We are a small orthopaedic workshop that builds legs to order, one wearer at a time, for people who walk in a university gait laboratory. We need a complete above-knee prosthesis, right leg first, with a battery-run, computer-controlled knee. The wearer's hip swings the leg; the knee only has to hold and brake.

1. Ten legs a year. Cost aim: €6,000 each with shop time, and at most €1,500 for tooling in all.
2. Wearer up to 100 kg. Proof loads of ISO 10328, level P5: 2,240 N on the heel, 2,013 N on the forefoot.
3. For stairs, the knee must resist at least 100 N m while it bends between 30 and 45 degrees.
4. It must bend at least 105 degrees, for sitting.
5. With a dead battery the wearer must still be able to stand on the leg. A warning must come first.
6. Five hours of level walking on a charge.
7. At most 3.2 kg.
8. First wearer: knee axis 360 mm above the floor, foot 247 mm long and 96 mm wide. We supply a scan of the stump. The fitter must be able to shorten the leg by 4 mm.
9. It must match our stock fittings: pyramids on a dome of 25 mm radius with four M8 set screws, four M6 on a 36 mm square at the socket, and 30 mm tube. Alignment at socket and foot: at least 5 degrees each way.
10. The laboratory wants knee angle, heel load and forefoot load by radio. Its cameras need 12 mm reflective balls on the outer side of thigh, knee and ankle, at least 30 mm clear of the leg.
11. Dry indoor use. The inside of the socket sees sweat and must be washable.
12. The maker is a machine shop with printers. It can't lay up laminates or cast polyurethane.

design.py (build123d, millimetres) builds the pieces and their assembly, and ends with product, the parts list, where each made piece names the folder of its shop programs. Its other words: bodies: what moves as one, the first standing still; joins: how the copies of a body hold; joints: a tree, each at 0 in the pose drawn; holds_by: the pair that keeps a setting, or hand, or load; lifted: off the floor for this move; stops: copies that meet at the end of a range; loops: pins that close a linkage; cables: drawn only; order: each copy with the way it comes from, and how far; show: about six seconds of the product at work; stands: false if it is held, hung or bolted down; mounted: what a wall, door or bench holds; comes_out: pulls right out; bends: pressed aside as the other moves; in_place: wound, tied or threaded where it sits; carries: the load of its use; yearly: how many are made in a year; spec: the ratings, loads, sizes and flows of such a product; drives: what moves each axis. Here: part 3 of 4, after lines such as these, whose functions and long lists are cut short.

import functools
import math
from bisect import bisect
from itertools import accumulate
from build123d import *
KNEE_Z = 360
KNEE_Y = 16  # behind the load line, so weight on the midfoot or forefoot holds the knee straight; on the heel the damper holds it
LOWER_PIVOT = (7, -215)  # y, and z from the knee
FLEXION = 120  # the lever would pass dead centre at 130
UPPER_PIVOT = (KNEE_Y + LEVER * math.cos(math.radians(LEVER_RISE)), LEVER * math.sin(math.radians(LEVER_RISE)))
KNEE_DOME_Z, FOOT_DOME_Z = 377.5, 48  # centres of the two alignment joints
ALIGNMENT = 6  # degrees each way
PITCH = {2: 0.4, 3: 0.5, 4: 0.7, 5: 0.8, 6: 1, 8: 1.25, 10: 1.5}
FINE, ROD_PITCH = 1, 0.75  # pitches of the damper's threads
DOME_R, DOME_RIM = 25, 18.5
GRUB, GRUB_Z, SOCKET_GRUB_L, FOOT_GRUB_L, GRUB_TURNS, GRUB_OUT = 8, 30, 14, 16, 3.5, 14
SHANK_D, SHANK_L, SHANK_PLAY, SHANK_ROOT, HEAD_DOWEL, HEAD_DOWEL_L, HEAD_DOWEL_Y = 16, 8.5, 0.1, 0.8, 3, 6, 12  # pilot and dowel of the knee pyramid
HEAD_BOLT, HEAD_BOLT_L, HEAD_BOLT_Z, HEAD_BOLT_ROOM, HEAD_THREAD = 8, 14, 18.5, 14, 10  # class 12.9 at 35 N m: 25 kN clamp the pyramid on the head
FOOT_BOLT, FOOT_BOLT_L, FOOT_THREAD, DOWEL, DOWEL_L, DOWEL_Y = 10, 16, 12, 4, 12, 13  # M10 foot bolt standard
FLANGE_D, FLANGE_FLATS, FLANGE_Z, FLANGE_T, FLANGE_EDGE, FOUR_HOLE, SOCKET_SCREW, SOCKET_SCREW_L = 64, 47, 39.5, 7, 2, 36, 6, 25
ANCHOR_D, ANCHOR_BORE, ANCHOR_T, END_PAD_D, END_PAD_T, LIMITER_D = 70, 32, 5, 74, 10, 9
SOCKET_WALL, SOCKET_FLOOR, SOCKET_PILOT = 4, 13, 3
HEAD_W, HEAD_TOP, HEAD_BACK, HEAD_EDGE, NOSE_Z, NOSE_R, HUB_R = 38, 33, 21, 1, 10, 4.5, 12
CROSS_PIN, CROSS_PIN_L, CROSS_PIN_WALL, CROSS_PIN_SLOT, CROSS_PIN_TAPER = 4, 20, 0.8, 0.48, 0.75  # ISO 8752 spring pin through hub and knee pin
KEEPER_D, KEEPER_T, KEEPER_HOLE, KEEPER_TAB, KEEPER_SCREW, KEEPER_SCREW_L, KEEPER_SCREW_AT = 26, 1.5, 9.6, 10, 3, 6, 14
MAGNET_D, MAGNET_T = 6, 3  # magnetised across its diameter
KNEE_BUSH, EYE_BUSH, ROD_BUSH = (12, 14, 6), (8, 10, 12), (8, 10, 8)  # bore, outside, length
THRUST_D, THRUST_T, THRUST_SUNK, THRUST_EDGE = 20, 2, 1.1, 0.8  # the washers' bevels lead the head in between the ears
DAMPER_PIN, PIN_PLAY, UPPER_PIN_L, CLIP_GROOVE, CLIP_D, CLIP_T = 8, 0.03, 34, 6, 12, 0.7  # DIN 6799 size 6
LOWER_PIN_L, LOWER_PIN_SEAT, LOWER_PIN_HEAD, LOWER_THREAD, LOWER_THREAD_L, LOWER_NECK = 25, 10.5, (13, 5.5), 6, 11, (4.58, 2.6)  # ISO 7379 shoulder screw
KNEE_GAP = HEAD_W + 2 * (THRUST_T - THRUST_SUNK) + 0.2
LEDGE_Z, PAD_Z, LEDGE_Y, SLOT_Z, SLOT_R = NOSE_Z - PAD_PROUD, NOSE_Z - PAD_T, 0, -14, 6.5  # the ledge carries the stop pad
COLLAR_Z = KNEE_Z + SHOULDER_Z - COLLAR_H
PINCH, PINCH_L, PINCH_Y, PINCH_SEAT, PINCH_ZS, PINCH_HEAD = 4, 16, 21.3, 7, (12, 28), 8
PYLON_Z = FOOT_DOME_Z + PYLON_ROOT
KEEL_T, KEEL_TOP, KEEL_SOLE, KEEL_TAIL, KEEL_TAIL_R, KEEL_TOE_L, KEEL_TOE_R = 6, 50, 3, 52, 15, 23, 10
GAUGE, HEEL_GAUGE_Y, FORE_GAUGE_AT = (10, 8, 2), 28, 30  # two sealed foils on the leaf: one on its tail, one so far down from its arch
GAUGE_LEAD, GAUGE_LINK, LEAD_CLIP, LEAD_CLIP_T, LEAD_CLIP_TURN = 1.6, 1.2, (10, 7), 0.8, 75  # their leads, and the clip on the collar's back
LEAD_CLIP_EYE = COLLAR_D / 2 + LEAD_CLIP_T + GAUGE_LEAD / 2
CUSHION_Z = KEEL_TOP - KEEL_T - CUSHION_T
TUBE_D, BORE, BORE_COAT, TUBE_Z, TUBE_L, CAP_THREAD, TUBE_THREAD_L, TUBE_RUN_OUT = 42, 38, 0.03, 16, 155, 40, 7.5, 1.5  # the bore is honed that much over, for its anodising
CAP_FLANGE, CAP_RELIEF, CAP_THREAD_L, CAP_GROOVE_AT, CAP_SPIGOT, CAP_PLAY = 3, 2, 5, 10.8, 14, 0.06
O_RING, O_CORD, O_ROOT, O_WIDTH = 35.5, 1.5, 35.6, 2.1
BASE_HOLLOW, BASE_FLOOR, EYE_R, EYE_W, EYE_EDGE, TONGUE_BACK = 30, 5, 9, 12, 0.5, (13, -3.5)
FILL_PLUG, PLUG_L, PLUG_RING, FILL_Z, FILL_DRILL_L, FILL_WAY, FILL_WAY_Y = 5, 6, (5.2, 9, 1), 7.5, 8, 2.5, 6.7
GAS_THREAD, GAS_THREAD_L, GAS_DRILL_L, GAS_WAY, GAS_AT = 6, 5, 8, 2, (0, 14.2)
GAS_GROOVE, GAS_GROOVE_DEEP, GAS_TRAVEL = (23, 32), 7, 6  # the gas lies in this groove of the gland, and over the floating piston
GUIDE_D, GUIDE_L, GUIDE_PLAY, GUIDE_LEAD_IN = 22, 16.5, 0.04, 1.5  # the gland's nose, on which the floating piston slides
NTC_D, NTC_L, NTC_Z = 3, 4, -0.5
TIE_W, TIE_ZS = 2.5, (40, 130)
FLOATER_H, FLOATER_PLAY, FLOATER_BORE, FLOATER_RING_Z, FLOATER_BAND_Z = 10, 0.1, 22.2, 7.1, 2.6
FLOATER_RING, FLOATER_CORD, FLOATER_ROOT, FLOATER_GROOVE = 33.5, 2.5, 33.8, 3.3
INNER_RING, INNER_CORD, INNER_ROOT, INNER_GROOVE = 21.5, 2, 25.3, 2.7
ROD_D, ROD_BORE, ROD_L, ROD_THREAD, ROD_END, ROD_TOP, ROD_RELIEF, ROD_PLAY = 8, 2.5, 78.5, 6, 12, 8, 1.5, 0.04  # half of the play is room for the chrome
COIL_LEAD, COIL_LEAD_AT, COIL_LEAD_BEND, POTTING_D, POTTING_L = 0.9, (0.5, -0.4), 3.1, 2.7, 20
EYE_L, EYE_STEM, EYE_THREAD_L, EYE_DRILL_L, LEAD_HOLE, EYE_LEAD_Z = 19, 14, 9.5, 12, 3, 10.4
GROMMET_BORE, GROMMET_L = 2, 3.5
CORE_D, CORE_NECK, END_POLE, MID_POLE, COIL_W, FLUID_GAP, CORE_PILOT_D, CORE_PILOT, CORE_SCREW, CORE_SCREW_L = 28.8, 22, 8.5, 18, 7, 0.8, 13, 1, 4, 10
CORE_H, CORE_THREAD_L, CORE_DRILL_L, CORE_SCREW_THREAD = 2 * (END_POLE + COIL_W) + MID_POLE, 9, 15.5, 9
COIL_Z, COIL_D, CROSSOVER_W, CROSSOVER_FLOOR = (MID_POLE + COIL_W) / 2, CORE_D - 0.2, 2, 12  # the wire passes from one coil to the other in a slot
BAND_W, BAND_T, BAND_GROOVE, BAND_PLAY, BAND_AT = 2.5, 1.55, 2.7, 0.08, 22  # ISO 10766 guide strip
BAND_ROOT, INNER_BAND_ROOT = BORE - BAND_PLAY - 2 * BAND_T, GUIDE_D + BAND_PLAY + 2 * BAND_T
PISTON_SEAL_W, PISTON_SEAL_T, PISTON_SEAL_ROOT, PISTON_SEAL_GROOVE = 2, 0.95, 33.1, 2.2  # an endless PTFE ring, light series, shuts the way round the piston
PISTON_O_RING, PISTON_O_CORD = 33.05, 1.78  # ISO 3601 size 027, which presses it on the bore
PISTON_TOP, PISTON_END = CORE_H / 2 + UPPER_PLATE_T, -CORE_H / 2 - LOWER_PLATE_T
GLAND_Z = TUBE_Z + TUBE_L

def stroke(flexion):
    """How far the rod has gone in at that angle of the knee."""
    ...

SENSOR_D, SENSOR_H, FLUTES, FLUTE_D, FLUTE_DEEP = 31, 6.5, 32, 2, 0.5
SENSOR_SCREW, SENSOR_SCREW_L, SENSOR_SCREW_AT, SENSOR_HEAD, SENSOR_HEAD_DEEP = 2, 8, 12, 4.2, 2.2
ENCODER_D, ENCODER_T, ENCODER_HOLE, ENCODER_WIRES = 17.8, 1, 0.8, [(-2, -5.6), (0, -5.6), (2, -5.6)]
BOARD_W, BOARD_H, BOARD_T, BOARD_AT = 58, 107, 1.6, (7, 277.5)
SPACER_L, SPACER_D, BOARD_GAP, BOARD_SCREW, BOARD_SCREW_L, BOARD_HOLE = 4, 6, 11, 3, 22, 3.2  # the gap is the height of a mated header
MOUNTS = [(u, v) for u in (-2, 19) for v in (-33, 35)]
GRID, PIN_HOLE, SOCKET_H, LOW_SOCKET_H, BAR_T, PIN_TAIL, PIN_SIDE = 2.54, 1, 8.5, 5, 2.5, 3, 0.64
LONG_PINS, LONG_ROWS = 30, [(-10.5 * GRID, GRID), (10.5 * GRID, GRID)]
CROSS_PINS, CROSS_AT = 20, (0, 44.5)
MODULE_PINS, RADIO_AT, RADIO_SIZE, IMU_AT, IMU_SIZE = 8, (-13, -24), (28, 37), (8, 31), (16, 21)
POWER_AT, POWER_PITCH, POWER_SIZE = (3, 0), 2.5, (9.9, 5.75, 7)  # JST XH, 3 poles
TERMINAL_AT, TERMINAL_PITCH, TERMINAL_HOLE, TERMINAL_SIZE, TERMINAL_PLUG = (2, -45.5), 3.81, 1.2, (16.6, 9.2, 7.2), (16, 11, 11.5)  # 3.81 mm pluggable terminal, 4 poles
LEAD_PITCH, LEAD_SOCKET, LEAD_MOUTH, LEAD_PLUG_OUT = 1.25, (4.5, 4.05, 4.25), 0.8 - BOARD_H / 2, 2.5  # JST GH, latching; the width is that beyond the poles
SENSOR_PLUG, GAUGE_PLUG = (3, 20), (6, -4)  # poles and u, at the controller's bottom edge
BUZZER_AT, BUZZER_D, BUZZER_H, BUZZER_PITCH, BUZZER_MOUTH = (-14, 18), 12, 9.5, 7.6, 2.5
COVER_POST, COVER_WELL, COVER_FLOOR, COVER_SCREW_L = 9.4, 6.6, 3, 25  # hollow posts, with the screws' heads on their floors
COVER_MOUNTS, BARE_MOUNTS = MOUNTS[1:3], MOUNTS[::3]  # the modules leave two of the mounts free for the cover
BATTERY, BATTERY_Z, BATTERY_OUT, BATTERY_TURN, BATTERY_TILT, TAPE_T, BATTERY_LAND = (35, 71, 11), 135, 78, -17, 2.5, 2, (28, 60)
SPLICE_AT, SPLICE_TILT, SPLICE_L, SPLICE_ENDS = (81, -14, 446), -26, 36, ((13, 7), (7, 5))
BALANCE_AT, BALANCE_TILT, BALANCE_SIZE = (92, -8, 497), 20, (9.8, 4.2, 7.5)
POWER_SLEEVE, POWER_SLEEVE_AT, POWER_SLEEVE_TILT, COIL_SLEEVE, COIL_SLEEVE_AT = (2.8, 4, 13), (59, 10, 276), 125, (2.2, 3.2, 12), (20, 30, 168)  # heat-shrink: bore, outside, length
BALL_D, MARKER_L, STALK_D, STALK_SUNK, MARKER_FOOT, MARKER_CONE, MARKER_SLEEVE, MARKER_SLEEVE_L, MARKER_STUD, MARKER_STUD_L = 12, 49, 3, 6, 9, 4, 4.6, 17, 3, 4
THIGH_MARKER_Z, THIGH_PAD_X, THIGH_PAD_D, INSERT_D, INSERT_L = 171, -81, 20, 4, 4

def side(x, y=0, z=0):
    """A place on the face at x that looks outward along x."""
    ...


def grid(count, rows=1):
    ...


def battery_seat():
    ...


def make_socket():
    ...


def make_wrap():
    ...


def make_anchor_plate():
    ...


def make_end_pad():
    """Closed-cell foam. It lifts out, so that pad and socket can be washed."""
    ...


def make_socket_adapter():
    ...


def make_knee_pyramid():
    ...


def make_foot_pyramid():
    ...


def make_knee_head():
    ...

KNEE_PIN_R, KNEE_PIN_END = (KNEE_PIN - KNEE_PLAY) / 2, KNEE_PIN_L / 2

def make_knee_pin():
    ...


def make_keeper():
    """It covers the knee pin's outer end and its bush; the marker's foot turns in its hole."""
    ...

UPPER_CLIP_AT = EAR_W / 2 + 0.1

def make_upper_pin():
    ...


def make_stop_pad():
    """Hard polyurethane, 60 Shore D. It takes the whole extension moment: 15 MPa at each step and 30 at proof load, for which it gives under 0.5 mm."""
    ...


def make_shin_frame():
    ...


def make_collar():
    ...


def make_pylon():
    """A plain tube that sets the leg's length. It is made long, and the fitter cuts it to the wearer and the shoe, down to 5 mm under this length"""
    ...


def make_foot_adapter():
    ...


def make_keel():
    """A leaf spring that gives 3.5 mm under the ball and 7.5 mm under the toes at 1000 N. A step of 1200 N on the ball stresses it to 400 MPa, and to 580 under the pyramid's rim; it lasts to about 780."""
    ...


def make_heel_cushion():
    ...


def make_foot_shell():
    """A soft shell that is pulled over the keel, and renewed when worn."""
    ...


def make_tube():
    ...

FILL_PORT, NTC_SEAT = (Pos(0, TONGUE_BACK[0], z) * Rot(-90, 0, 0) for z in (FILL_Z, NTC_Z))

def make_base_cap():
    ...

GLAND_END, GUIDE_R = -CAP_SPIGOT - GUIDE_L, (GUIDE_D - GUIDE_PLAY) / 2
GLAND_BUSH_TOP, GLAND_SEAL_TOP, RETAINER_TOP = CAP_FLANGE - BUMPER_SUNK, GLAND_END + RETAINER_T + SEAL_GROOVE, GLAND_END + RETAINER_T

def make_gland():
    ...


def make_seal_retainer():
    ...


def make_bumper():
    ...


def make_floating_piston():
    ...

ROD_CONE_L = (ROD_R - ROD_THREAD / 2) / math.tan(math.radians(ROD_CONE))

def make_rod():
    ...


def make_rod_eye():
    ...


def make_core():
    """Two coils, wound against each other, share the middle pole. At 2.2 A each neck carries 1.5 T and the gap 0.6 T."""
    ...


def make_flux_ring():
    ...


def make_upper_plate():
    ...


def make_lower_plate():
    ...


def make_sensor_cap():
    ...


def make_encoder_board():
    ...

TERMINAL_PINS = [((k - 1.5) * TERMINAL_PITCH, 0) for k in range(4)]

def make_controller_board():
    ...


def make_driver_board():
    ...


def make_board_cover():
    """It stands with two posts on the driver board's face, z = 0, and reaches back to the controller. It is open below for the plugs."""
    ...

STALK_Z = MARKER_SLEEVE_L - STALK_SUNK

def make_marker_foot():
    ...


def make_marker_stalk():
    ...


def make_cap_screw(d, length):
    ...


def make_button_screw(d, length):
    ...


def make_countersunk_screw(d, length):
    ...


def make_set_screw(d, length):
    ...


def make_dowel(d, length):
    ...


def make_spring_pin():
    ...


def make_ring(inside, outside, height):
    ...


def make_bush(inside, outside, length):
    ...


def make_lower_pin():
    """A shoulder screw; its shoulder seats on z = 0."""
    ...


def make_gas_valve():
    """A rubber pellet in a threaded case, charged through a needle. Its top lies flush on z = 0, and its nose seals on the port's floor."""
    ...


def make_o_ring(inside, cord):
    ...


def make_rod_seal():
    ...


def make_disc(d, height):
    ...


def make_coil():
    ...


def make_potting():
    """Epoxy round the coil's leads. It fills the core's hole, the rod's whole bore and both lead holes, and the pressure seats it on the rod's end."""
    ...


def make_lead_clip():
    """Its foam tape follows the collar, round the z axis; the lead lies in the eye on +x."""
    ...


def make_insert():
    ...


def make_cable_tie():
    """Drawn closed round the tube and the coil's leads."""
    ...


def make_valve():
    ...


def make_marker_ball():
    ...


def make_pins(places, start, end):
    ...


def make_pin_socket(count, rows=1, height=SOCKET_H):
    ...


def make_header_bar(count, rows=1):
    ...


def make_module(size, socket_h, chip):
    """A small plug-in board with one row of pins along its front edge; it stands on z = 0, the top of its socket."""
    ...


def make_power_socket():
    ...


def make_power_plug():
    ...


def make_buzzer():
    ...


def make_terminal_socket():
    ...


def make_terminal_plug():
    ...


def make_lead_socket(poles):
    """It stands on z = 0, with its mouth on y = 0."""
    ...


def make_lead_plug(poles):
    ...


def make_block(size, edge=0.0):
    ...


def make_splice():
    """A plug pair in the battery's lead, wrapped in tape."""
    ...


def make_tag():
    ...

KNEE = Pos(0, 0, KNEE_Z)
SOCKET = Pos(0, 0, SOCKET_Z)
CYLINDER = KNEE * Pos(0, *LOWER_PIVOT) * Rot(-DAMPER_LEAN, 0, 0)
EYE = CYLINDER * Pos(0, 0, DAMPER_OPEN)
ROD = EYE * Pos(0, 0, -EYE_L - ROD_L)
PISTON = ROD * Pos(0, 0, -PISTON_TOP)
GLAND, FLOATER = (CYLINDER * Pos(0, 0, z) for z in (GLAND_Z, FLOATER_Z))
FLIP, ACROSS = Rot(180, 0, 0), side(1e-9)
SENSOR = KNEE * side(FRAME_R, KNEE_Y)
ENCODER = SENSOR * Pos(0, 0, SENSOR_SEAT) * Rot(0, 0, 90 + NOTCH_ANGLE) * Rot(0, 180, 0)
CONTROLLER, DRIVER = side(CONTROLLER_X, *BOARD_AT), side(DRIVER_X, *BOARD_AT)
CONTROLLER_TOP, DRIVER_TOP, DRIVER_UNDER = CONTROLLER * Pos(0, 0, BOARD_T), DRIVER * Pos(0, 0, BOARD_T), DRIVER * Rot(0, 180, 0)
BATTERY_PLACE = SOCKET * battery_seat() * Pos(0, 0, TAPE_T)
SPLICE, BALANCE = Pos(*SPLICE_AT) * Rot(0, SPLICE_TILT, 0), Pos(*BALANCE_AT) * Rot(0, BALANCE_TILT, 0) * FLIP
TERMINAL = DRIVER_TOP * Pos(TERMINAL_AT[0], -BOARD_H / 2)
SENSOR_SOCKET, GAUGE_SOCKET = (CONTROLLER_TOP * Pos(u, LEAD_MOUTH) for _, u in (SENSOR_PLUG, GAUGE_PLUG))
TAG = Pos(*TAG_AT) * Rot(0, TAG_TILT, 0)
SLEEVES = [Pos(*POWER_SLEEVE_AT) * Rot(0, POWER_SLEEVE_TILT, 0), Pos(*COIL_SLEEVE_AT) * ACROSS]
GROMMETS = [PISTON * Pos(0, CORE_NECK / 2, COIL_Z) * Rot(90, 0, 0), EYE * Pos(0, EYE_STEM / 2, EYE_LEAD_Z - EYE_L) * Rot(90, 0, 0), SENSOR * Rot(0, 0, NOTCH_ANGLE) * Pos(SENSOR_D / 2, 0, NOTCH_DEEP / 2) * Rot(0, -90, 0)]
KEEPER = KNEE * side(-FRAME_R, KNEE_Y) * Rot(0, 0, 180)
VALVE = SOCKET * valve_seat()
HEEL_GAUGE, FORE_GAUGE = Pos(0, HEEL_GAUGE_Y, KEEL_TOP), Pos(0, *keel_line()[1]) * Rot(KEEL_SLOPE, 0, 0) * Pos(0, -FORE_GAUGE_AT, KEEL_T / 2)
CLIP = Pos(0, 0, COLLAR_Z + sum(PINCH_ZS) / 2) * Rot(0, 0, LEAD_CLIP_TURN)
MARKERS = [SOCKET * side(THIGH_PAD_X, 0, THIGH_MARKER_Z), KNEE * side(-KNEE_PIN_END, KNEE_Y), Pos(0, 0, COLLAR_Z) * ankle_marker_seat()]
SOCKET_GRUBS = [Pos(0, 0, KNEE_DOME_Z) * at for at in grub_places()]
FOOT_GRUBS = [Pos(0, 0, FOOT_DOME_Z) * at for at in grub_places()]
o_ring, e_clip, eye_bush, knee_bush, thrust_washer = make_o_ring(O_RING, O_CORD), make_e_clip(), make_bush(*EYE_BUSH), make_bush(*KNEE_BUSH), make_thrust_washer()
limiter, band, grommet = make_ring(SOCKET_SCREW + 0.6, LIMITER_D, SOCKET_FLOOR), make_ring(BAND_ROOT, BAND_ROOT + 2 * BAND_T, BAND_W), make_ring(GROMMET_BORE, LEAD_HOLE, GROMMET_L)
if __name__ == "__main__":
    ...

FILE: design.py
    socket_screw, pinch_bolt, sensor_screw, board_screw = make_countersunk_screw(SOCKET_SCREW, SOCKET_SCREW_L), make_cap_screw(PINCH, PINCH_L), make_cap_screw(SENSOR_SCREW, SENSOR_SCREW_L), make_button_screw(BOARD_SCREW, BOARD_SCREW_L)
    socket_grub, foot_grub, cover_screw = make_set_screw(GRUB, SOCKET_GRUB_L), make_set_screw(GRUB, FOOT_GRUB_L), make_button_screw(BOARD_SCREW, COVER_SCREW_L)
    marker_foot, marker_stalk, marker_ball, load_gauge = make_marker_foot(), make_marker_stalk(), make_marker_ball(), make_block(GAUGE)
    spacer, long_spacer, cable_tie = make_ring(BOARD_HOLE, SPACER_D, SPACER_L), make_ring(BOARD_HOLE, SPACER_D, BOARD_GAP), make_cable_tie()
    long_socket, long_bar, long_pins = make_pin_socket(LONG_PINS), make_header_bar(LONG_PINS), make_pins(grid(LONG_PINS), -PIN_TAIL, BAR_T + 6)
    assembly = Compound(children=[
        SOCKET * make_socket(),  # Socket-1
        SOCKET * make_wrap(),  # Wrap-1
        SOCKET * Pos(0, 0, SOCKET_FLOOR) * make_anchor_plate(),  # Anchor plate-1
        SOCKET * Pos(0, 0, SOCKET_FLOOR + ANCHOR_T) * make_end_pad(),  # End pad-1
        *[SOCKET * Pos(0, 0, SOCKET_FLOOR + ANCHOR_T) * at * socket_screw for at in GridLocations(FOUR_HOLE, FOUR_HOLE, 2, 2)],  # Socket screw
        *[SOCKET * at * limiter for at in GridLocations(FOUR_HOLE, FOUR_HOLE, 2, 2)],  # Compression sleeve
        VALVE * make_valve(),  # Suction valve-1
        Pos(0, 0, KNEE_DOME_Z) * make_socket_adapter(),  # Socket adapter-1
        *[at * Pos(0, 0, SOCKET_GRUB_L) * socket_grub for at in SOCKET_GRUBS],  # Socket set screw
        SOCKET * battery_seat() * make_block((*BATTERY[:2], TAPE_T)),  # Battery tape-1
        BATTERY_PLACE * make_block(BATTERY, 1.5),  # Battery-1
        BALANCE * make_block(BALANCE_SIZE, 0.4),  # Balance plug-1
        SPLICE * make_splice(),  # Battery plug-1
        MARKERS[0] * make_insert(),  # Marker insert-1
        *[at * marker_foot for at in MARKERS],  # Marker foot
        *[at * Pos(0, 0, STALK_Z) * marker_stalk for at in MARKERS],  # Marker stalk
        *[at * Pos(0, 0, MARKER_L) * marker_ball for at in MARKERS],  # Marker ball
        Pos(0, 0, KNEE_DOME_Z) * make_knee_pyramid(),  # Knee pyramid-1
        KNEE * make_knee_head(),  # Knee head-1
        KNEE * Pos(0, 0, HEAD_BOLT_Z) * FLIP * make_cap_screw(HEAD_BOLT, HEAD_BOLT_L),  # Head bolt-1
        KNEE * Pos(0, HEAD_DOWEL_Y, HEAD_TOP - HEAD_DOWEL_L / 2) * make_dowel(HEAD_DOWEL, HEAD_DOWEL_L),  # Head dowel-1
        *[KNEE * side(s * (HEAD_W / 2 - THRUST_SUNK), KNEE_Y) * thrust_washer for s in (1, -1)],  # Thrust washer
        KNEE * Pos(0, KNEE_Y, 0) * ACROSS * make_knee_pin(),  # Knee pin-1
        KNEE * Pos(0, HEAD_BOLT_ROOM / 2 + CROSS_PIN_L, 0) * Rot(-90, 0, 0) * make_spring_pin(),  # Cross pin-1
        KNEE * side(KNEE_PIN_END - MAGNET_T, KNEE_Y) * make_disc(MAGNET_D, MAGNET_T),  # Magnet-1
        KEEPER * make_keeper(),  # Keeper-1
        KEEPER * Pos(0, -KEEPER_SCREW_AT, KEEPER_T) * make_cap_screw(KEEPER_SCREW, KEEPER_SCREW_L),  # Keeper screw-1
        EYE * ACROSS * make_upper_pin(),  # Upper pin-1
        KNEE * side(LOWER_PIN_SEAT, *LOWER_PIVOT) * FLIP * make_lower_pin(),  # Lower pin-1
        *[KNEE * Pos(0, *UPPER_PIVOT) * Rot(-90, 0, 0) * Rot(0, 90 * s, 0) * Rot(0, 0, -90 * s) * Pos(0, 0, UPPER_CLIP_AT + 0.025) * e_clip for s in (1, -1)],  # E-clip
        KNEE * make_shin_frame(),  # Shin frame-1
        *[KNEE * side(s * KNEE_GAP / 2, KNEE_Y) * knee_bush for s in (1, -1)],  # Knee bush
        KNEE * Pos(0, 0, PAD_Z) * make_stop_pad(),  # Stop pad-1
        CYLINDER * Pos(0, 0, TUBE_Z) * make_tube(),  # Tube-1
        CYLINDER * make_base_cap(),  # Base cap-1
        *[at * ACROSS * Pos(0, 0, -EYE_W / 2) * eye_bush for at in (CYLINDER, EYE)],  # Eye bush
        CYLINDER * FILL_PORT * make_ring(*PLUG_RING),  # Fill plug seal-1
        CYLINDER * FILL_PORT * Pos(0, 0, PLUG_RING[2]) * make_button_screw(FILL_PLUG, PLUG_L),  # Fill plug-1
        CYLINDER * NTC_SEAT * FLIP * make_disc(NTC_D, NTC_L),  # Thermistor-1
        FLOATER * make_floating_piston(),  # Floating piston-1
        FLOATER * Pos(0, 0, FLOATER_RING_Z) * make_o_ring(FLOATER_RING, FLOATER_CORD),  # Floater ring-1

        FLOATER * Pos(0, 0, FLOATER_RING_Z) * make_o_ring(INNER_RING, INNER_CORD),  # Inner floater ring-1
        FLOATER * Pos(0, 0, FLOATER_BAND_Z - BAND_W / 2) * make_ring(INNER_BAND_ROOT - 2 * BAND_T, INNER_BAND_ROOT, BAND_W),  # Inner wear band-1
        *[CYLINDER * Pos(0, 0, z) * o_ring for z in (TUBE_Z + CAP_GROOVE_AT + O_WIDTH / 2, GLAND_Z - CAP_GROOVE_AT - O_WIDTH / 2)],  # O-ring
        *[CYLINDER * Pos(0, 0, z) * cable_tie for z in TIE_ZS],  # Cable tie
        GLAND * make_gland(),  # Gland-1
        GLAND * Pos(0, 0, GLAND_BUSH_TOP - ROD_BUSH[2]) * make_bush(*ROD_BUSH),  # Rod bush-1
        GLAND * Pos(0, 0, GLAND_SEAL_TOP) * FLIP * make_rod_seal(),  # Rod seal-1
        GLAND * Pos(0, 0, GLAND_END) * make_seal_retainer(),  # Seal retainer-1
        GLAND * Pos(0, 0, GLAND_BUSH_TOP) * make_bumper(),  # Bumper-1
        GLAND * Pos(*GAS_AT, CAP_FLANGE) * make_gas_valve(),  # Gas valve-1
        ROD * make_rod(),  # Rod-1
        PISTON * make_potting(),  # Lead potting-1
        EYE * make_rod_eye(),  # Rod eye-1
        PISTON * make_core(),  # Core-1
        PISTON * make_coil(),  # Coil-1
        *[at * grommet for at in GROMMETS],  # Lead grommet
        PISTON * make_flux_ring(),  # Flux ring-1
        PISTON * make_o_ring(PISTON_O_RING, PISTON_O_CORD),  # Piston O-ring-1
        PISTON * Pos(0, 0, -PISTON_SEAL_W / 2) * make_ring(BORE - 2 * PISTON_SEAL_T, BORE, PISTON_SEAL_W),  # Piston seal-1
        *[at * Pos(0, 0, -BAND_W / 2) * band for at in (PISTON * Pos(0, 0, BAND_AT), PISTON * Pos(0, 0, -BAND_AT), FLOATER * Pos(0, 0, FLOATER_BAND_Z))],  # Wear band
        PISTON * Pos(0, 0, CORE_H / 2) * make_upper_plate(),  # Upper guide plate-1
        PISTON * FLIP * Pos(0, 0, CORE_H / 2) * make_lower_plate(),  # Lower guide plate-1
        PISTON * Pos(0, 0, PISTON_END) * FLIP * make_button_screw(CORE_SCREW, CORE_SCREW_L),  # Piston screw-1
        SENSOR * make_sensor_cap(),  # Sensor cap-1
        ENCODER * make_encoder_board(),  # Encoder board-1
        *[SENSOR * Pos(0, s * SENSOR_SCREW_AT, SENSOR_H - SENSOR_HEAD_DEEP) * sensor_screw for s in (1, -1)],  # Sensor screw
        *[CONTROLLER * Pos(*at, -SPACER_L) * spacer for at in MOUNTS],  # Spacer
        CONTROLLER * make_controller_board(),  # Controller board-1
        *[CONTROLLER_TOP * Pos(*at) * long_spacer for at in MOUNTS],  # Long spacer
        *[CONTROLLER_TOP * Pos(*at) * long_socket for at in LONG_ROWS],  # Long socket
        CONTROLLER_TOP * Pos(*CROSS_AT) * Rot(0, 0, 90) * make_pin_socket(CROSS_PINS, 2),  # Cross socket-1
        SENSOR_SOCKET * make_lead_socket(SENSOR_PLUG[0]),  # Sensor socket-1
        SENSOR_SOCKET * make_lead_plug(SENSOR_PLUG[0]),  # Sensor plug-1
        GAUGE_SOCKET * make_lead_socket(GAUGE_PLUG[0]),  # Gauge socket-1
        GAUGE_SOCKET * make_lead_plug(GAUGE_PLUG[0]),  # Gauge plug-1
        DRIVER * make_driver_board(),  # Driver board-1
        *[DRIVER_UNDER * Pos(-u, v) * long_bar for u, v in LONG_ROWS],  # Long header bar
        *[DRIVER_UNDER * Pos(-u, v) * long_pins for u, v in LONG_ROWS],  # Long header pins
        DRIVER_UNDER * Pos(*CROSS_AT) * Rot(0, 0, 90) * make_header_bar(CROSS_PINS, 2),  # Cross header bar-1
        DRIVER_UNDER * Pos(*CROSS_AT) * Rot(0, 0, 90) * make_pins(grid(CROSS_PINS, 2), -PIN_TAIL, BAR_T + 6),  # Cross header pins-1
        *[DRIVER_TOP * Pos(*at) * board_screw for at in BARE_MOUNTS],  # Board screw
        DRIVER_TOP * make_board_cover(),  # Board cover-1
        *[DRIVER_TOP * Pos(*at, COVER_FLOOR) * cover_screw for at in COVER_MOUNTS],  # Cover screw
        DRIVER_TOP * Pos(*RADIO_AT) * make_pin_socket(MODULE_PINS),  # Radio socket-1
        DRIVER_TOP * Pos(*RADIO_AT, SOCKET_H) * make_module(RADIO_SIZE, SOCKET_H, (16, 24, 2)),  # Radio module-1
        DRIVER_TOP * Pos(*IMU_AT) * make_pin_socket(MODULE_PINS, 1, LOW_SOCKET_H),  # Inertial socket-1
        DRIVER_TOP * Pos(*IMU_AT, LOW_SOCKET_H) * make_module(IMU_SIZE, LOW_SOCKET_H, (4, 4, 1)),  # Inertial module-1
        DRIVER_TOP * Pos(*POWER_AT) * make_power_socket(),  # Power socket-1
        DRIVER_TOP * Pos(*POWER_AT, 1.5) * make_power_plug(),  # Power plug-1
        DRIVER_TOP * Pos(*TERMINAL_AT) * make_terminal_socket(),  # Terminal socket-1
        DRIVER_TOP * Pos(*BUZZER_AT) * make_buzzer(),  # Buzzer-1
        TERMINAL * make_terminal_plug(),  # Terminal plug-1
        TAG * make_tag(),  # Cable tag-1
        SLEEVES[0] * make_ring(*POWER_SLEEVE),  # Power lead sleeve-1
        SLEEVES[1] * make_ring(*COIL_SLEEVE),  # Coil lead sleeve-1
        Pos(0, 0, COLLAR_Z) * make_collar(),  # Collar-1
        *[side(PINCH_SEAT, PINCH_Y, COLLAR_Z + z) * pinch_bolt for z in PINCH_ZS],  # Pinch bolt
        CLIP * make_lead_clip(),  # Lead clip-1
        Pos(0, 0, PYLON_Z) * make_pylon(),  # Pylon-1
        Pos(0, 0, FOOT_DOME_Z) * make_foot_adapter(),  # Foot adapter-1
        *[at * Pos(0, 0, FOOT_GRUB_L) * foot_grub for at in FOOT_GRUBS],  # Foot set screw
        Pos(0, 0, FOOT_DOME_Z) * make_foot_pyramid(),  # Foot pyramid-1
        Pos(0, DOWEL_Y, KEEL_TOP - DOWEL_L / 2) * make_dowel(DOWEL, DOWEL_L),  # Keel dowel-1
        Pos(0, 0, KEEL_TOP - KEEL_T) * FLIP * make_cap_screw(FOOT_BOLT, FOOT_BOLT_L),  # Foot bolt-1
        make_keel(),  # Keel-1
        *[at * load_gauge for at in (HEEL_GAUGE, FORE_GAUGE)],  # Load gauge
        Pos(0, 0, CUSHION_Z) * make_heel_cushion(),  # Heel cushion-1
        make_foot_shell(),  # Foot shell-1
    ])


# ======== Product
def point(place, *xyz):
    return [round(v, 3) for v in (place * Pos(*xyz)).position]


def way(place, *xyz):
    return [round(v, 5) for v in (place * Pos(*xyz)).position - place.position]


def wire(d, colour, stations):
    """A wire through stations (body, point) or (body, point, direction)."""
    spots = [Vector(s[1]) for s in stations]
    lead = lambda k: ((spots[min(k + 1, len(spots) - 1)] - spots[k]).normalized() if k < len(spots) - 1 else Vector()) + ((spots[k] - spots[k - 1]).normalized() if k else Vector())
    return {"d": d, "finish": f"{colour} plastic", "through": [[s[0], list(s[1]), list(s[2]) if len(s) > 2 else [round(v, 4) for v in lead(k).normalized()]] for k, s in enumerate(stations)]}


def station(name, place, at, along):
    return name, point(place, *at), way(place, *along)


def terminal_entry(pole):
    return station("shin", TERMINAL, (TERMINAL_PINS[pole][0], 3.8 - TERMINAL_PLUG[1], TERMINAL_SIZE[2] / 2 + 1), (0, 1, 0))


def coil_lead(colour, s, pole):
    x, y, back, out = COIL_LEAD_AT[0] * s, COIL_LEAD_AT[1], TUBE_D / 2 + 0.8, EYE_LEAD_Z - EYE_L
    return wire(COIL_LEAD, colour, [
        station("rod", PISTON, (x, CORE_NECK / 2, COIL_Z), FRONT), station("rod", PISTON, (x, y + COIL_LEAD_BEND, COIL_Z), FRONT), station("rod", PISTON, (x, y, COIL_Z + COIL_LEAD_BEND), Z),
        station("rod", EYE, (x, y, out - COIL_LEAD_BEND), Z), station("rod", EYE, (x, y + COIL_LEAD_BEND, out), Y), station("rod", EYE, (x, back - 1, out), Y),
        station("rod", EYE, (x, back + 5, out - 6), BELOW), station("cylinder", CYLINDER, (x, back, TIE_ZS[1] + 2 * TIE_W), BELOW), station("cylinder", CYLINDER, (x, back, TIE_ZS[0] - TIE_W), BELOW),
        ("shin", (9, 36 + s, 170 + s)), *[station("shin", SLEEVES[1], (0, 0.5 * s, z), Z) for z in (0, COIL_SLEEVE[2])], ("shin", (45, 18 + s, 172 + s)),
        *[station("shin", TAG, (0.7 * (1 - s), 0.75 * (s - 1), z), Z) for z in (-3, 3)],
        ("shin", point(TERMINAL, TERMINAL_PINS[pole][0], -TERMINAL_PLUG[1] - 3, TERMINAL_SIZE[2] / 2 + 1), (0, 0, 1)), terminal_entry(pole)])


def thermistor_lead(colour, s, pole, low):
    return wire(1.1, colour, [
        station("cylinder", CYLINDER * NTC_SEAT, (0.6 * s, 0, 0), Z), station("cylinder", CYLINDER * NTC_SEAT, (0.6 * s + 1, 1, 7), (0.2, 0.1, 1)),
        ("shin", (10, 32 - s, 141 + s)), ("shin", (24, 31, low)), ("shin", (40, 25, low + 3)), ("shin", (51 + 1.5 * s, 19, low + 19)),
        ("shin", point(TERMINAL, TERMINAL_PINS[pole][0], -TERMINAL_PLUG[1] - 4, TERMINAL_SIZE[2] / 2 + 1), (0, 0, 1)), terminal_entry(pole)])


def plug_entry(socket, u):
    """Where a lead turns up under the controller and enters its plug."""
    return [station("shin", socket, (u, -LEAD_PLUG_OUT - drop, LEAD_SOCKET[2] / 2), Y) for drop in (2, 0)]


def encoder_lead(colour, k):
    """Through the grommet, and down behind the controller."""
    (u, v), s = ENCODER_WIRES[k], k - 1
    return wire(0.5, colour, [
        station("shin", ENCODER, (u, v, ENCODER_T), Z), station("shin", ENCODER, (0.6 * u, v - 2.6, ENCODER_T + 1.7), FRONT), *[station("shin", GROMMETS[2], (0, 0.55 * s, z), BELOW) for z in (GROMMET_L, 0)],
        *[station("shin", CONTROLLER, (24 + 0.6 * s, z, -SPACER_L + 1.2), FRONT) for z in (BOARD_H / 2, -BOARD_H / 2)], station("shin", CONTROLLER, (22 + 0.9 * s, -BOARD_H / 2 - 7, 0.5), Z),
        *plug_entry(SENSOR_SOCKET, s * LEAD_PITCH)])


def gauge_link():
    """Four cores from the forefoot's gauge, along the keel and round the pyramid, to the solder tabs of the heel's."""
    width, length, height = GAUGE
    beside, z = DOME_RIM + 2, KEEL_TOP + height / 2
    return wire(GAUGE_LINK, "black", [
        station("foot", FORE_GAUGE, (0, length / 2, height / 2), Y), station("foot", FORE_GAUGE, (10, 18, height / 2), (0.6, 0.8, 0)), ("foot", (beside, -16, z), Y), ("foot", (beside, 6, z), Y),
        station("foot", HEEL_GAUGE, (width / 2, 0, height / 2), LEFT)])


def gauge_lead():
    """Six cores in one jacket: out of the shell's opening in a slack bow, through the clip on the collar, and up the back of the frame."""
    _, length, height = GAUGE
    return wire(GAUGE_LEAD, "black", [
        station("foot", HEEL_GAUGE, (0, length / 2, height / 2), Y), ("foot", (5, 40, 60), (0.4, 0.3, 0.9)), ("shin", (11, 41, 82)), *[station("shin", CLIP, (LEAD_CLIP_EYE, 0, s * LEAD_CLIP[1]), Z) for s in (-1, 1)],
        ("shin", (15, 37, 142)), ("shin", (17, 39, 166)), ("shin", (24, 35, 202)), ("shin", (27.6, 26, 211)), ("shin", (28.5, 10, 213)), *plug_entry(GAUGE_SOCKET, 0)])


def pack_lead(d, colour, u, z, stations):
    return wire(d, colour, [station("socket", BATTERY_PLACE, (u, -BATTERY[1] / 2, z), (0, -1, 0)), *stations])


def loop_lead(colour, k, bow):
    s = k - 1
    return wire(1, colour, [
        station("socket", SPLICE, (1.2 * s, 0, -SPLICE_L), (0, 0, -1)), ("socket", (100 + 0.4 * bow, -12 + s, 382)), ("shin", (106 + bow, -6 + 1.5 * s, 332)), ("shin", (107 + 0.5 * bow, -1 + 1.5 * s, 298)), ("shin", (94, 5 + 1.5 * s, 277 - 2 * s)),
        ("shin", (80, 9 + s, 267 - 1.2 * s)), *[station("shin", SLEEVES[0], (0.7 if s else -0.5, 0.6 * s, z), BELOW) for z in (POWER_SLEEVE[2], 0)],
        station("shin", DRIVER_TOP, (POWER_AT[0] + s * POWER_PITCH, POWER_AT[1], POWER_SIZE[2] + 2.5), (0, 0, -1)), station("shin", DRIVER_TOP, (POWER_AT[0] + s * POWER_PITCH, POWER_AT[1], POWER_SIZE[2] - 1.4), (0, 0, -1))])


def made(name, material, finish, threads=()):
    return name, {"folder": name.lower().replace(" ", "_"), "material": material, "finish": finish, **({"threads": list(threads)} if threads else {})}


def bought(name, sold_as, material=None, finish=None, grams=None, **more):
    return name, {"bought": sold_as, **{k: v for k, v in (("material", material), ("finish", finish), ("grams", grams)) if v}, **more}


def thread(male, d, pitch, z0, z1):
    return {"male": male, "d": d, "pitch": pitch, "from": [0, 0, z0], "to": [0, 0, z1]}


def copies(name, count):
    return [f"{name}-{k + 1}" for k in range(count)]


def put(what, direction, travel, **more):
    return {"put": [what] if isinstance(what, str) else list(what), "from": list(direction), "travel": travel, **more}


ALU, STAINLESS, HARD, TITANIUM, LINED = "aluminium 7075-T6", "stainless steel 304", "stainless steel 420", "titanium grade 2", "mild steel strip with sintered bronze and PTFE lining"
BLACK, ANODISED = "#171716 paint", "#141416 anodised aluminium"
X, Y, Z, LEFT, FRONT, BELOW = (1, 0, 0), (0, 1, 0), (0, 0, 1), (-1, 0, 0), (0, -1, 0), (0, 0, -1)
OUT, IN, REAR = way(CYLINDER, *Z), way(CYLINDER, *BELOW), way(CYLINDER, *Y)
GRUB_JOINTS = [(f"{name} screw {k + 1}", f"{name.capitalize()} set screw-{k + 1}", on, at) for name, on, places in (("socket", "socket", SOCKET_GRUBS), ("foot", "shin", FOOT_GRUBS)) for k, at in enumerate(places)]
STRIPS = ["Long socket-1", "Long socket-2", "Cross socket-1"]
HEADERS = [("Long header bar-1", "Long header pins-1"), ("Long header bar-2", "Long header pins-2"), ("Cross header bar-1", "Cross header pins-1")]
LEAD_SOCKETS, LEAD_PLUGS = (["Sensor " + part, "Gauge " + part] for part in ("socket-1", "plug-1"))
SOCKETS = ["Radio socket-1", "Inertial socket-1", "Power socket-1", "Terminal socket-1", "Buzzer-1"]  # all that is soldered on the driver board's face


def marker_steps(k):
    out = way(MARKERS[k], *Z)
    return [put(f"Marker {part}-{k + 1}", out, 15) for part in ("foot", "stalk", "ball")]


def alignment(name, on, moves, z, pyramid_copy):
    """With its screws backed off it tilts, leans and turns. Run in again, they keep tilt and lean but square up the turn"""
    screws = [j for j in GRUB_JOINTS if j[0].startswith(name)]
    return {"name": f"{name} alignment", "type": "ball", "on": on, "moves": moves, "at": [0, 0, z], "axis": Z, "range": {"tilt": [-ALIGNMENT, ALIGNMENT], "lean": [-ALIGNMENT, ALIGNMENT], "turn": [-ALIGNMENT, ALIGNMENT]},
            "after": {j[0]: 360 * GRUB_TURNS for j in screws}, "holds_by": [screws[0][1], pyramid_copy], "lifted": True}


def bend(angle, seconds):
    return {"move": {"knee": angle, "gas room": round(stroke(angle) * ROD_D**2 / (BORE**2 - GUIDE_D**2), 2), **{f"socket alignment.{part}": 0 for part in ("tilt", "lean", "turn")}}, "seconds": seconds}


product = {
    "name": "Semi-active above-knee prosthesis with a magnetorheological knee",
    "yearly": 10,
    "pieces": dict([
        made("Socket", "PA12", "#b98f5e paint"), made("Wrap", "PA12", "#c2a57c paint"), made("Anchor plate", TITANIUM, "titanium"), made("End pad", "foam", "white foam"),
        made("Socket adapter", HARD, "stainless steel"), made("Knee pyramid", HARD, "stainless steel"), made("Foot pyramid", HARD, "blackened steel"),
        made("Knee head", ALU, ANODISED), made("Knee pin", STAINLESS, "stainless steel"), made("Upper pin", HARD, "stainless steel"), made("Keeper", STAINLESS, "stainless steel"),  # the knee pin carries the magnet, so it is non-magnetic
        made("Thrust washer", "acetal (POM)", "black plastic"), made("Stop pad", "TPU", "black plastic"), made("Shin frame", ALU, "#2b2a27 paint"),
        made("Collar", ALU, BLACK), made("Pylon", ALU, ANODISED), made("Foot adapter", ALU, "#171b2b anodised aluminium"),
        made("Keel", "alloy steel 42CrMo4", BLACK), made("Heel cushion", "rubber NR", "black rubber"), made("Foot shell", "rubber EPDM", "#e3cfa0 plastic"),
        made("Tube", ALU, "#55554f anodised aluminium", [thread(False, CAP_THREAD, FINE, 0, TUBE_THREAD_L), thread(False, CAP_THREAD, FINE, TUBE_L - TUBE_THREAD_L, TUBE_L)]),
        made("Base cap", ALU, "aluminium", [thread(True, CAP_THREAD, FINE, TUBE_Z + CAP_RELIEF, TUBE_Z + CAP_RELIEF + CAP_THREAD_L)]),
        made("Gland", ALU, "#55554f anodised aluminium", [thread(True, CAP_THREAD, FINE, -CAP_RELIEF, -CAP_RELIEF - CAP_THREAD_L)]),
        made("Seal retainer", ALU, "aluminium"), made("Bumper", "rubber NBR", "black rubber"), made("Floating piston", ALU, "#55554f anodised aluminium"),
        made("Rod", "alloy steel 42CrMo4", "chrome", [thread(True, ROD_THREAD, ROD_PITCH, -ROD_CONE_L - ROD_RELIEF, -ROD_END), thread(True, ROD_THREAD, ROD_PITCH, ROD_L + ROD_RELIEF, ROD_L + ROD_TOP)]),
        made("Rod eye", ALU, "aluminium", [thread(False, ROD_THREAD, ROD_PITCH, -EYE_L, EYE_THREAD_L - EYE_L)]),
        made("Core", "mild steel S235", "steel", [thread(False, ROD_THREAD, ROD_PITCH, CORE_H / 2 - CORE_PILOT, CORE_H / 2 - CORE_THREAD_L)]),
        made("Flux ring", "mild steel S235", "steel"), made("Upper guide plate", ALU, "aluminium"), made("Lower guide plate", ALU, "aluminium"),
        made("Sensor cap", ALU, "aluminium"), made("Encoder board", "FR4", "green"), made("Controller board", "FR4", "#1d2a3a plastic"), made("Driver board", "FR4", "#bba67a plastic"), made("Board cover", "PA12", "black plastic"),
        made("Marker foot", ALU, ANODISED, [thread(True, MARKER_STUD, PITCH[MARKER_STUD], -1, -MARKER_STUD_L)]), made("Marker stalk", "spring steel", "blackened steel"),
        bought("Socket screw", f"ISO10642 M{SOCKET_SCREW}x{SOCKET_SCREW_L}", "stainless steel 316", "stainless steel"),  # A4-80, as they lie in sweat
        bought("Socket set screw", f"ISO4026 M{GRUB}x{SOCKET_GRUB_L}", finish="stainless steel"), bought("Foot set screw", f"ISO4026 M{GRUB}x{FOOT_GRUB_L}", finish="blackened steel"),
        bought("Head bolt", f"ISO4762 M{HEAD_BOLT}x{HEAD_BOLT_L}"), bought("Keeper screw", f"ISO4762 M{KEEPER_SCREW}x{KEEPER_SCREW_L}", finish="blackened steel"),
        bought("Pinch bolt", f"ISO4762 M{PINCH}x{PINCH_L}", finish="blackened steel"), bought("Foot bolt", f"ISO4762 M{FOOT_BOLT}x{FOOT_BOLT_L}"),
        bought("Sensor screw", f"ISO4762 M{SENSOR_SCREW}x{SENSOR_SCREW_L}"), bought("Board screw", f"ISO7380 M{BOARD_SCREW}x{BOARD_SCREW_L}"), bought("Cover screw", f"ISO7380 M{BOARD_SCREW}x{COVER_SCREW_L}"), bought("Piston screw", f"ISO7380 M{CORE_SCREW}x{CORE_SCREW_L}"),
        bought("Lower pin", "shoulder screw 8 x 25, M6, ISO 7379, 12.9", "alloy steel 12.9", "blackened steel", 17, threads=[thread(True, LOWER_THREAD, PITCH[LOWER_THREAD], -LOWER_NECK[1], -LOWER_THREAD_L)]),
        bought("Gas valve", "needle charging valve for shock absorbers, self-sealing NBR pellet, M6, 100 bar", "brass", "brass", 1.2, threads=[thread(True, GAS_THREAD, PITCH[GAS_THREAD], 0, -GAS_THREAD_L)]),
        bought("Fill plug", f"ISO7380 M{FILL_PLUG}x{PLUG_L}"), bought("Fill plug seal", "sealing ring 5.2 x 9 x 1, copper", "copper", "copper", 0.4),
        bought("Cross pin", f"slotted spring pin ISO 8752 {CROSS_PIN} x {CROSS_PIN_L}, heavy duty, 11.24 kN", "spring steel", "oiled spring steel", 1.172), bought("E-clip", f"DIN6799 {CLIP_GROOVE}"),
        bought("Keel dowel", f"ISO2338 {DOWEL}x{DOWEL_L}"), bought("Head dowel", f"ISO2338 {HEAD_DOWEL}x{HEAD_DOWEL_L}"), bought("Compression sleeve", "round spacer M6 x 13, plain, outside 9, stainless A4", "stainless steel 316", "stainless steel", 3),
        bought("Marker insert", f"INSERT M{MARKER_STUD}x{INSERT_L}"), bought("Magnet", f"MAGNET {MAGNET_D}x{MAGNET_T}"), bought("O-ring", f"ORING {O_RING}x{O_CORD}"), bought("Floater ring", f"ORING {FLOATER_RING}x{FLOATER_CORD}"),
        bought("Inner floater ring", f"ORING {INNER_RING}x{INNER_CORD}"), bought("Inner wear band", "PTFE guide strip 2.5 x 1.55", "PTFE", "white plastic", 0.6, flexible=True),
        bought("Knee bush", "wrapped composite bush 12 x 14 x 6", LINED, "tin-plated steel", 1.85), bought("Eye bush", "wrapped composite bush 8 x 10 x 12", LINED, "tin-plated steel", 2.54),
        bought("Rod bush", "wrapped composite bush 8 x 10 x 8", LINED, "tin-plated steel", 1.7), bought("Rod seal", "hydraulic rod seal 8 x 14 x 4, polyurethane u-cup, 400 bar", "polyurethane 93 shore a", "blue", 0.4),
        bought("Piston seal", "piston seal ring for a groove 38 x 33.1 x 2.2, carbon-filled PTFE, endless, 200 bar", "PTFE", "black plastic", 0.5, flexible=True), bought("Piston O-ring", f"ORING {PISTON_O_RING}x{PISTON_O_CORD}"),
        bought("Wear band", "PTFE guide strip 2.5 x 1.55", "PTFE", "white plastic", 1, flexible=True), bought("Coil", "winding of enamelled copper wire 0.4 mm, 2 x 120 turns, 2.6 ohm, 2.2 A, potted", "copper", "copper", 23),
        bought("Thermistor", "NTC thermistor 10k, epoxy bead with two leads", "epoxy", "black plastic", 0.1), bought("Cable tie", "nylon cable tie, 2.5 wide, drawn closed", "PA6", "black plastic", 0.4),
        bought("Lead grommet", "silicone sleeve grommet 2 x 3 x 3.5, potted with epoxy round its wires", "silicone", "black rubber", 0.02),
        bought("Load gauge", "strain gauge foil, full bridge of 1 kohm at 3.3 V, with solder tabs and waterproof cover", "polyimide", "#b5762a plastic", 0.3),
        bought("Lead clip", "self-adhesive cable clip 10 x 7, for a 1.6 mm lead", "PA6", "black plastic", 0.1),
        bought("Sensor socket", "JST GH side-entry board socket, 3 poles, 1 A", "PA6", "white plastic", 0.1), bought("Sensor plug", "JST GH plug housing, 3 poles, 1 A", "PA6", "white plastic", 0.06),
        bought("Gauge socket", "JST GH side-entry board socket, 6 poles, 1 A", "PA6", "white plastic", 0.17), bought("Gauge plug", "JST GH plug housing, 6 poles, 1 A", "PA6", "white plastic", 0.1),
        bought("Power lead sleeve", "heat-shrink sleeve 4.8, 13 long", "polyolefin", "black plastic", 0.1), bought("Coil lead sleeve", "heat-shrink sleeve 3.2, 12 long", "polyolefin", "black plastic", 0.06),
        bought("Lead potting", "two-part epoxy potting compound, oil resistant", "epoxy", "black plastic", 1),
        bought("Suction valve", "one-way suction valve for prosthetic sockets, 16 mm", "ABS", "white plastic", 5),
        bought("Battery", "lithium polymer battery pack 2S 7.4 V 1.3 Ah with protection board and thermistor", "lithium polymer", "#55565c plastic", 62),
        bought("Battery tape", "self-adhesive hook-and-loop pad 35 x 71", "PA6", "black plastic", 1), bought("Balance plug", "JST XH plug, 3 poles, 3 A", "PA6", "white plastic", 0.3),
        bought("Battery plug", "in-line plug and socket, 3 poles, 3 A, keyed, taped", "PA6", "white plastic", 2), bought("Cable tag", "cable flag tag 21 x 14", "PVC", "#e0d27a plastic", 0.2),
        bought("Marker ball", "retroreflective marker ball 12 mm", "ABS", "#c9c7bf plastic", 1),
        bought("Spacer", "round spacer M3 x 4, bore 3.2, outside 6, nylon", "PA6", "black plastic", 0.09), bought("Long spacer", "round spacer M3 x 11, bore 3.2, outside 6, nylon", "PA6", "black plastic", 0.25),
        bought("Long socket", "board socket strip, one row of 30, 2.54 mm pitch, 3 A", "PBT-GF30", "black plastic", 1.3), bought("Cross socket", "board socket strip, two rows of 20, 2.54 mm pitch, 3 A", "PBT-GF30", "black plastic", 1.7),
        bought("Long header bar", "board pin strip, one row of 30, 2.54 mm pitch, 3 A", "PBT-GF30", "black plastic", 0.6), bought("Long header pins", "board pin strip, one row of 30, 2.54 mm pitch, 3 A", "brass", "tin-plated steel", 1.2),
        bought("Cross header bar", "board pin strip, two rows of 20, 2.54 mm pitch, 3 A", "PBT-GF30", "black plastic", 0.8), bought("Cross header pins", "board pin strip, two rows of 20, 2.54 mm pitch, 3 A", "brass", "tin-plated steel", 1.6),
        bought("Radio socket", "board socket strip, one row of 8, 2.54 mm pitch, 3 A", "PBT-GF30", "black plastic", 0.34), bought("Inertial socket", "low board socket strip, one row of 8, 2.54 mm pitch, 3 A", "PBT-GF30", "black plastic", 0.25),
        bought("Radio module", "2.4 GHz serial radio module, 3.3 V 45 mA, 8 pins", "FR4", "#d5d6d2 plastic", 5), bought("Inertial module", "six-axis inertial module GY-521, 3.3 V 4 mA, 8 pins", "FR4", "#c9ccd4 plastic", 2),
        bought("Power socket", "JST XH board socket, 3 poles, 3 A", "PA6", "white plastic", 0.4), bought("Power plug", "JST XH plug housing, 3 poles, 3 A", "PA6", "black plastic", 0.3),
        bought("Terminal socket", "pluggable terminal header 3.81 mm, 4 poles, 8 A", "PA6", "#6fa06b plastic", 1.2), bought("Terminal plug", "pluggable screw terminal plug 3.81 mm, 4 poles, 8 A", "PA6", "#6fa06b plastic", 3),
        bought("Buzzer", "magnetic buzzer with built-in oscillator, 12 x 9.5, 3.3 V 30 mA, 2 pins", "ABS", "black plastic", 2),
    ]),

    "bodies": {
        "socket": ["Socket-1"],
        "head": ["Knee head-1", "Knee pyramid-1", "Head bolt-1", "Head dowel-1", *copies("Thrust washer", 2), "Knee pin-1", "Cross pin-1", "Magnet-1", "Upper pin-1", *copies("E-clip", 2), "Marker foot-2", "Marker stalk-2", "Marker ball-2"],
        "shin": ["Shin frame-1", *copies("Knee bush", 2), "Keeper-1", "Keeper screw-1", "Stop pad-1", "Lower pin-1", "Sensor cap-1", "Encoder board-1", "Lead grommet-3", *copies("Sensor screw", 2), *copies("Spacer", 4), "Controller board-1",
                 *LEAD_SOCKETS, *LEAD_PLUGS, *copies("Long spacer", 4), *STRIPS, "Driver board-1", *[c for pair in HEADERS for c in pair], *copies("Board screw", 2), "Board cover-1", *copies("Cover screw", 2), *SOCKETS, "Radio module-1", "Inertial module-1", "Power plug-1",
                 "Terminal plug-1", "Cable tag-1", "Power lead sleeve-1", "Coil lead sleeve-1", "Collar-1", *copies("Pinch bolt", 2), "Lead clip-1", "Pylon-1", "Foot adapter-1", "Marker foot-3", "Marker stalk-3", "Marker ball-3"],
        "cylinder": ["Tube-1", "Base cap-1", "Eye bush-1", "Gas valve-1", "Thermistor-1", *copies("O-ring", 2), *copies("Cable tie", 2), "Gland-1", "Rod bush-1", "Rod seal-1", "Seal retainer-1", "Bumper-1", "Fill plug seal-1", "Fill plug-1"],
        "rod": ["Rod-1", "Lead potting-1", "Rod eye-1", "Eye bush-2", "Core-1", "Coil-1", *copies("Lead grommet", 2), "Flux ring-1", "Piston O-ring-1", "Piston seal-1", *copies("Wear band", 2), "Upper guide plate-1", "Lower guide plate-1", "Piston screw-1"],
        "floater": ["Floating piston-1", "Floater ring-1", "Wear band-3", "Inner floater ring-1", "Inner wear band-1"],
        "foot": ["Keel-1", "Foot pyramid-1", "Keel dowel-1", "Foot bolt-1", *copies("Load gauge", 2), "Heel cushion-1", "Foot shell-1"],
        **{name: [copy] for name, copy, _, _ in GRUB_JOINTS},
    },
    # Every thread is set with medium threadlocker. The anchor plate, its screws and their sleeves are bedded in sealant, which keeps the socket airtight
    "joins": [
        ["Wrap-1", "Socket-1", "glue"], ["End pad-1", "Anchor plate-1", "rests"], ["Suction valve-1", "Socket-1", "glue"], ["Battery tape-1", "Socket-1", "glue"],
        ["Battery-1", "Battery tape-1", "glue"],  # hook and loop: the pack pulls off for charging
        ["Marker insert-1", "Socket-1", "press"],  # knurled and melted in
        *[[f"Marker stalk-{k}", f"Marker {part}-{k}", "glue"] for k in (1, 2, 3) for part in ("foot", "ball")],
        ["Cross pin-1", "Knee head-1", "press"], ["Magnet-1", "Knee pin-1", "glue"], ["Stop pad-1", "Shin frame-1", "glue"], *[[c, "Shin frame-1", "press"] for c in copies("Knee bush", 2)],
        *[[c, "Upper pin-1", "snap"] for c in copies("E-clip", 2)],
        ["Eye bush-1", "Base cap-1", "press"], ["Eye bush-2", "Rod eye-1", "press"], ["Rod bush-1", "Gland-1", "press"], ["Seal retainer-1", "Gland-1", "press"], ["Bumper-1", "Gland-1", "glue"],
        ["Thermistor-1", "Base cap-1", "glue"], ["Coil-1", "Core-1", "glue"], ["Lead grommet-1", "Core-1", "glue"], ["Lead grommet-2", "Rod eye-1", "glue"], *[["Lead potting-1", c, "glue"] for c in ("Rod-1", "Core-1", "Rod eye-1")], *[[c, "Tube-1", "tie"] for c in copies("Cable tie", 2)],
        ["Encoder board-1", "Sensor cap-1", "glue"], ["Lead grommet-3", "Sensor cap-1", "glue"], *[[c, "Keel-1", "glue"] for c in copies("Load gauge", 2)], ["Lead clip-1", "Collar-1", "glue"],
        ["Pylon-1", "Foot adapter-1", "glue"],
        *[[c, "Controller board-1", "solder"] for c in STRIPS + LEAD_SOCKETS], *[[pins, "Driver board-1", "solder"] for _, pins in HEADERS], *[[c, "Driver board-1", "solder"] for c in SOCKETS],
        ["Radio module-1", "Radio socket-1", "press"], ["Inertial module-1", "Inertial socket-1", "press"], ["Power plug-1", "Power socket-1", "press"], ["Terminal plug-1", "Terminal socket-1", "press"],
        *[[plug, socket, "press"] for plug, socket in zip(LEAD_PLUGS, LEAD_SOCKETS)],  # plugged in and held by their contact springs
        ["Collar-1", "Shin frame-1", "clamp"], ["Collar-1", "Pylon-1", "clamp"],  # with the pinch bolts slack, the pylon turns to set the foot's toe-out
        ["Heel cushion-1", "Keel-1", "glue"], ["Foot shell-1", "Keel-1", "snap"],
    ],
    "joints": [
        alignment("socket", "socket", "head", KNEE_DOME_Z, "Knee pyramid-1"),
        # No motor: the hip swings the shin, the damper brakes it, and its gas (15 bar, 24 at full stroke; 1.7 to 2.9 N m) helps it back to the stop.
        # The gas lies on the rod's side, so the piston brakes flexion against a shut column of fluid, which cannot cavitate: 60 bar at most. In extension the gas backs 1800 N.
        # The tube holds 75 cm3 (220 g) of magnetorheological fluid below the floating piston and nitrogen above it; neither is drawn
        {"name": "knee", "type": "hinge", "on": "head", "moves": "shin", "at": [0, KNEE_Y, KNEE_Z], "axis": X, "range": [0, FLEXION], "holds_by": "load", "lifted": True},
        {"name": "damper pivot", "type": "hinge", "on": "shin", "moves": "cylinder", "at": point(CYLINDER, 0, 0, 0), "axis": X, "range": [-3, 4.5]},
        {"name": "damper stroke", "type": "slide", "on": "cylinder", "moves": "rod", "at": point(GLAND, 0, 0, 0), "axis": IN, "range": [0, round(stroke(FLEXION), 2)]},
        {"name": "gas room", "type": "slide", "on": "cylinder", "moves": "floater", "at": point(FLOATER, 0, 0, 0), "axis": OUT, "range": [0, GAS_TRAVEL], "holds_by": ["Floater ring-1", "Tube-1"]},  # the ring holds its weight; in use it floats between gas and fluid
        alignment("foot", "shin", "foot", FOOT_DOME_Z, "Foot pyramid-1"),
        *[{"name": name, "type": "screw", "on": on, "moves": name, "at": point(at, 0, 0, 0), "axis": way(at, *Z), "pitch": PITCH[GRUB], "range": [0, 360 * GRUB_OUT], "comes_out": True} for name, _, on, at in GRUB_JOINTS],
    ],
    # Semi-active: the controller sets the damper's resistance and moves nothing. At 2.2 A the damper holds 3300 N, and 4000 N while it yields at 130 mm/s:
    # with the gas, 75 to 90 N m on the straight knee, 91 to 110 at 15 degrees, 103 to 124 at 30, 108 to 130 at 45 and 79 to 96 at 90.
    "drives": [],
    "loops": [{"between": ["rod", "head"], "at": point(EYE, 0, 0, 0), "axis": X}],
    "stops": [{"joint": "knee", "at": 0, "between": ["Knee head-1", "Stop pad-1"]},
              {"joint": "knee", "at": FLEXION, "between": ["Knee head-1", "Shin frame-1"]}],
    "bends": [["Bumper-1", "Rod eye-1"]],  # it cushions the last 8 degrees of flexion
    # Supply: 7.4 V from the pack, 2.3 A at most, through the taped plug (which is also the off switch), the red and black loop and a 3 A fuse on the driver board.
    # 7.4 V rail: the damper's coil, 2.6 ohm, held to 2.2 A by PWM transistor Q1 with shunt and flyback diode; two red leads from poles 1 and 2 of the green plug, up the hollow rod.
    # 3.3 V rail: regulator U1 on the driver board, 0.11 A, for controller, radio, inertial module, angle sensor, load gauge and buzzer, which transistor Q2 switches; through the stacking headers.
    # Angle sensor: three wires to J4 on the controller, analogue input. Load gauges: one bridge on the keel's tail and one on its forefoot, to J5 and converter U3.
    # 1000 N give 100 to 430 microstrain at the heel and 1400 at the forefoot. No clamp or set screw bears on the leaf there, and both are zeroed in each swing.
    # Damper thermistor: blue and black, poles 3 and 4. Pack thermistor: the white lead. There is no motor, fan or stop button.
    # The coil is fed only while a gauge shows weight or a swing is braked: 0.7 A for a third of a level stride, so a charge lasts 7 hours of walking.
    # Without current the knee swings free, as such knees do; the buzzer warns from a fifth of the charge down, and of a broken lead other than the battery's, which feeds the buzzer too.
    "cables": [
        *[pack_lead(1.8, colour, -12 + 1.0 * s, 5 - 0.6 * s, [("socket", (79 - s, -21 + s, 497)), ("socket", (74 - s, -17 + s, 468)), station("socket", SPLICE, (-2 * s, 0, 0), (0, 0, -1))]) for colour, s in (("red", -1), ("black", 1))],
        pack_lead(0.9, "white", -8, 4, [("socket", (78, -16, 497)), ("socket", (75, -13, 468)), station("socket", SPLICE, (0, 2, 0), (0, 0, -1))]),
        *[pack_lead(1.2, colour, 11 + 1.5 * s, 7, [station("socket", BALANCE, (s * POWER_PITCH, 0, 0), (0, 0, 1))]) for colour, s in (("black", -1), ("white", 0), ("red", 1))],
        loop_lead("red", 0, 0), loop_lead("white", 1, -5), loop_lead("black", 2, 2),
        coil_lead("#a8202c", -1, 0), coil_lead("#6e1420", 1, 1),
        thermistor_lead("#1d2a6b", 1, 2, 158), thermistor_lead("black", -1, 3, 150),
        *[encoder_lead(colour, k) for k, colour in enumerate(("red", "grey", "black"))],
        gauge_link(), gauge_lead(),
    ],
    "order": [
        {"group": "core", "steps": [{"put": ["Core-1"]}, put("Lead grommet-1", REAR, 15), {"put": ["Coil-1"], "in_place": "wound"}]},
        # The piston seal is stretched over a cone into its groove, on top of its O-ring, and sized in a sleeve.
        {"group": "ring", "steps": [{"put": ["Flux ring-1"]}, put("Piston O-ring-1", IN, 35), put("Piston seal-1", IN, 35), {"put": copies("Wear band", 2), "in_place": "wound"}]},
        {"group": "gland", "steps": [{"put": ["Gland-1"]}, put("Rod bush-1", OUT, 15), put("Bumper-1", OUT, 10), put("Rod seal-1", IN, 15), put("Seal retainer-1", IN, 10), put("O-ring-2", IN, 25), put("Gas valve-1", OUT, 12)]},
        {"group": "base", "steps": [{"put": ["Base cap-1"]}, put("Eye bush-1", X, 25), put("O-ring-1", OUT, 10), put("Thermistor-1", REAR, 15)]},
        {"group": "floater", "steps": [{"put": ["Floating piston-1"]}, put(["Floater ring-1", "Inner floater ring-1"], OUT, 10), {"put": ["Wear band-3", "Inner wear band-1"], "in_place": "wound"}]},
        {"group": "eye", "steps": [{"put": ["Rod eye-1"]}, put("Eye bush-2", X, 15)]},
        # Eye and core are tightened against the rod's flats, and the gland slides on over its cone. The leads are then drawn up on a cord. With the rod upright, epoxy is injected
        # through a nozzle in the core's M4 thread: it drives the air up before it until it shows at the eye's open lead hole. The plug is leak-tested through the same thread.
        {"group": "piston", "steps": [{"put": ["Rod-1"]}, put("@eye", OUT, 15), put("@gland", IN, 50), put("@floater", IN, 35), put("Upper guide plate-1", IN, 15), put("@core", IN, 15),
                                      {"put": ["Lead potting-1"], "in_place": "poured"}, put("Lead grommet-2", REAR, 10), put("@ring", IN, 60), put("Lower guide plate-1", IN, 10), put("Piston screw-1", IN, 15)]},
        # A first breath of gas sets the floating piston down on the drawn-out piston. The damper is filled upside down, shut with the base cap and bled at the fill plug.
        # One cm3 more lifts the floating piston to its place; then the gas is charged.
        {"group": "damper", "steps": [{"put": ["Tube-1"]}, put("@piston", OUT, 100), put("@base", IN, 25), put("Fill plug seal-1", REAR, 15), put("Fill plug-1", REAR, 20), {"put": copies("Cable tie", 2), "in_place": "tied"}]},
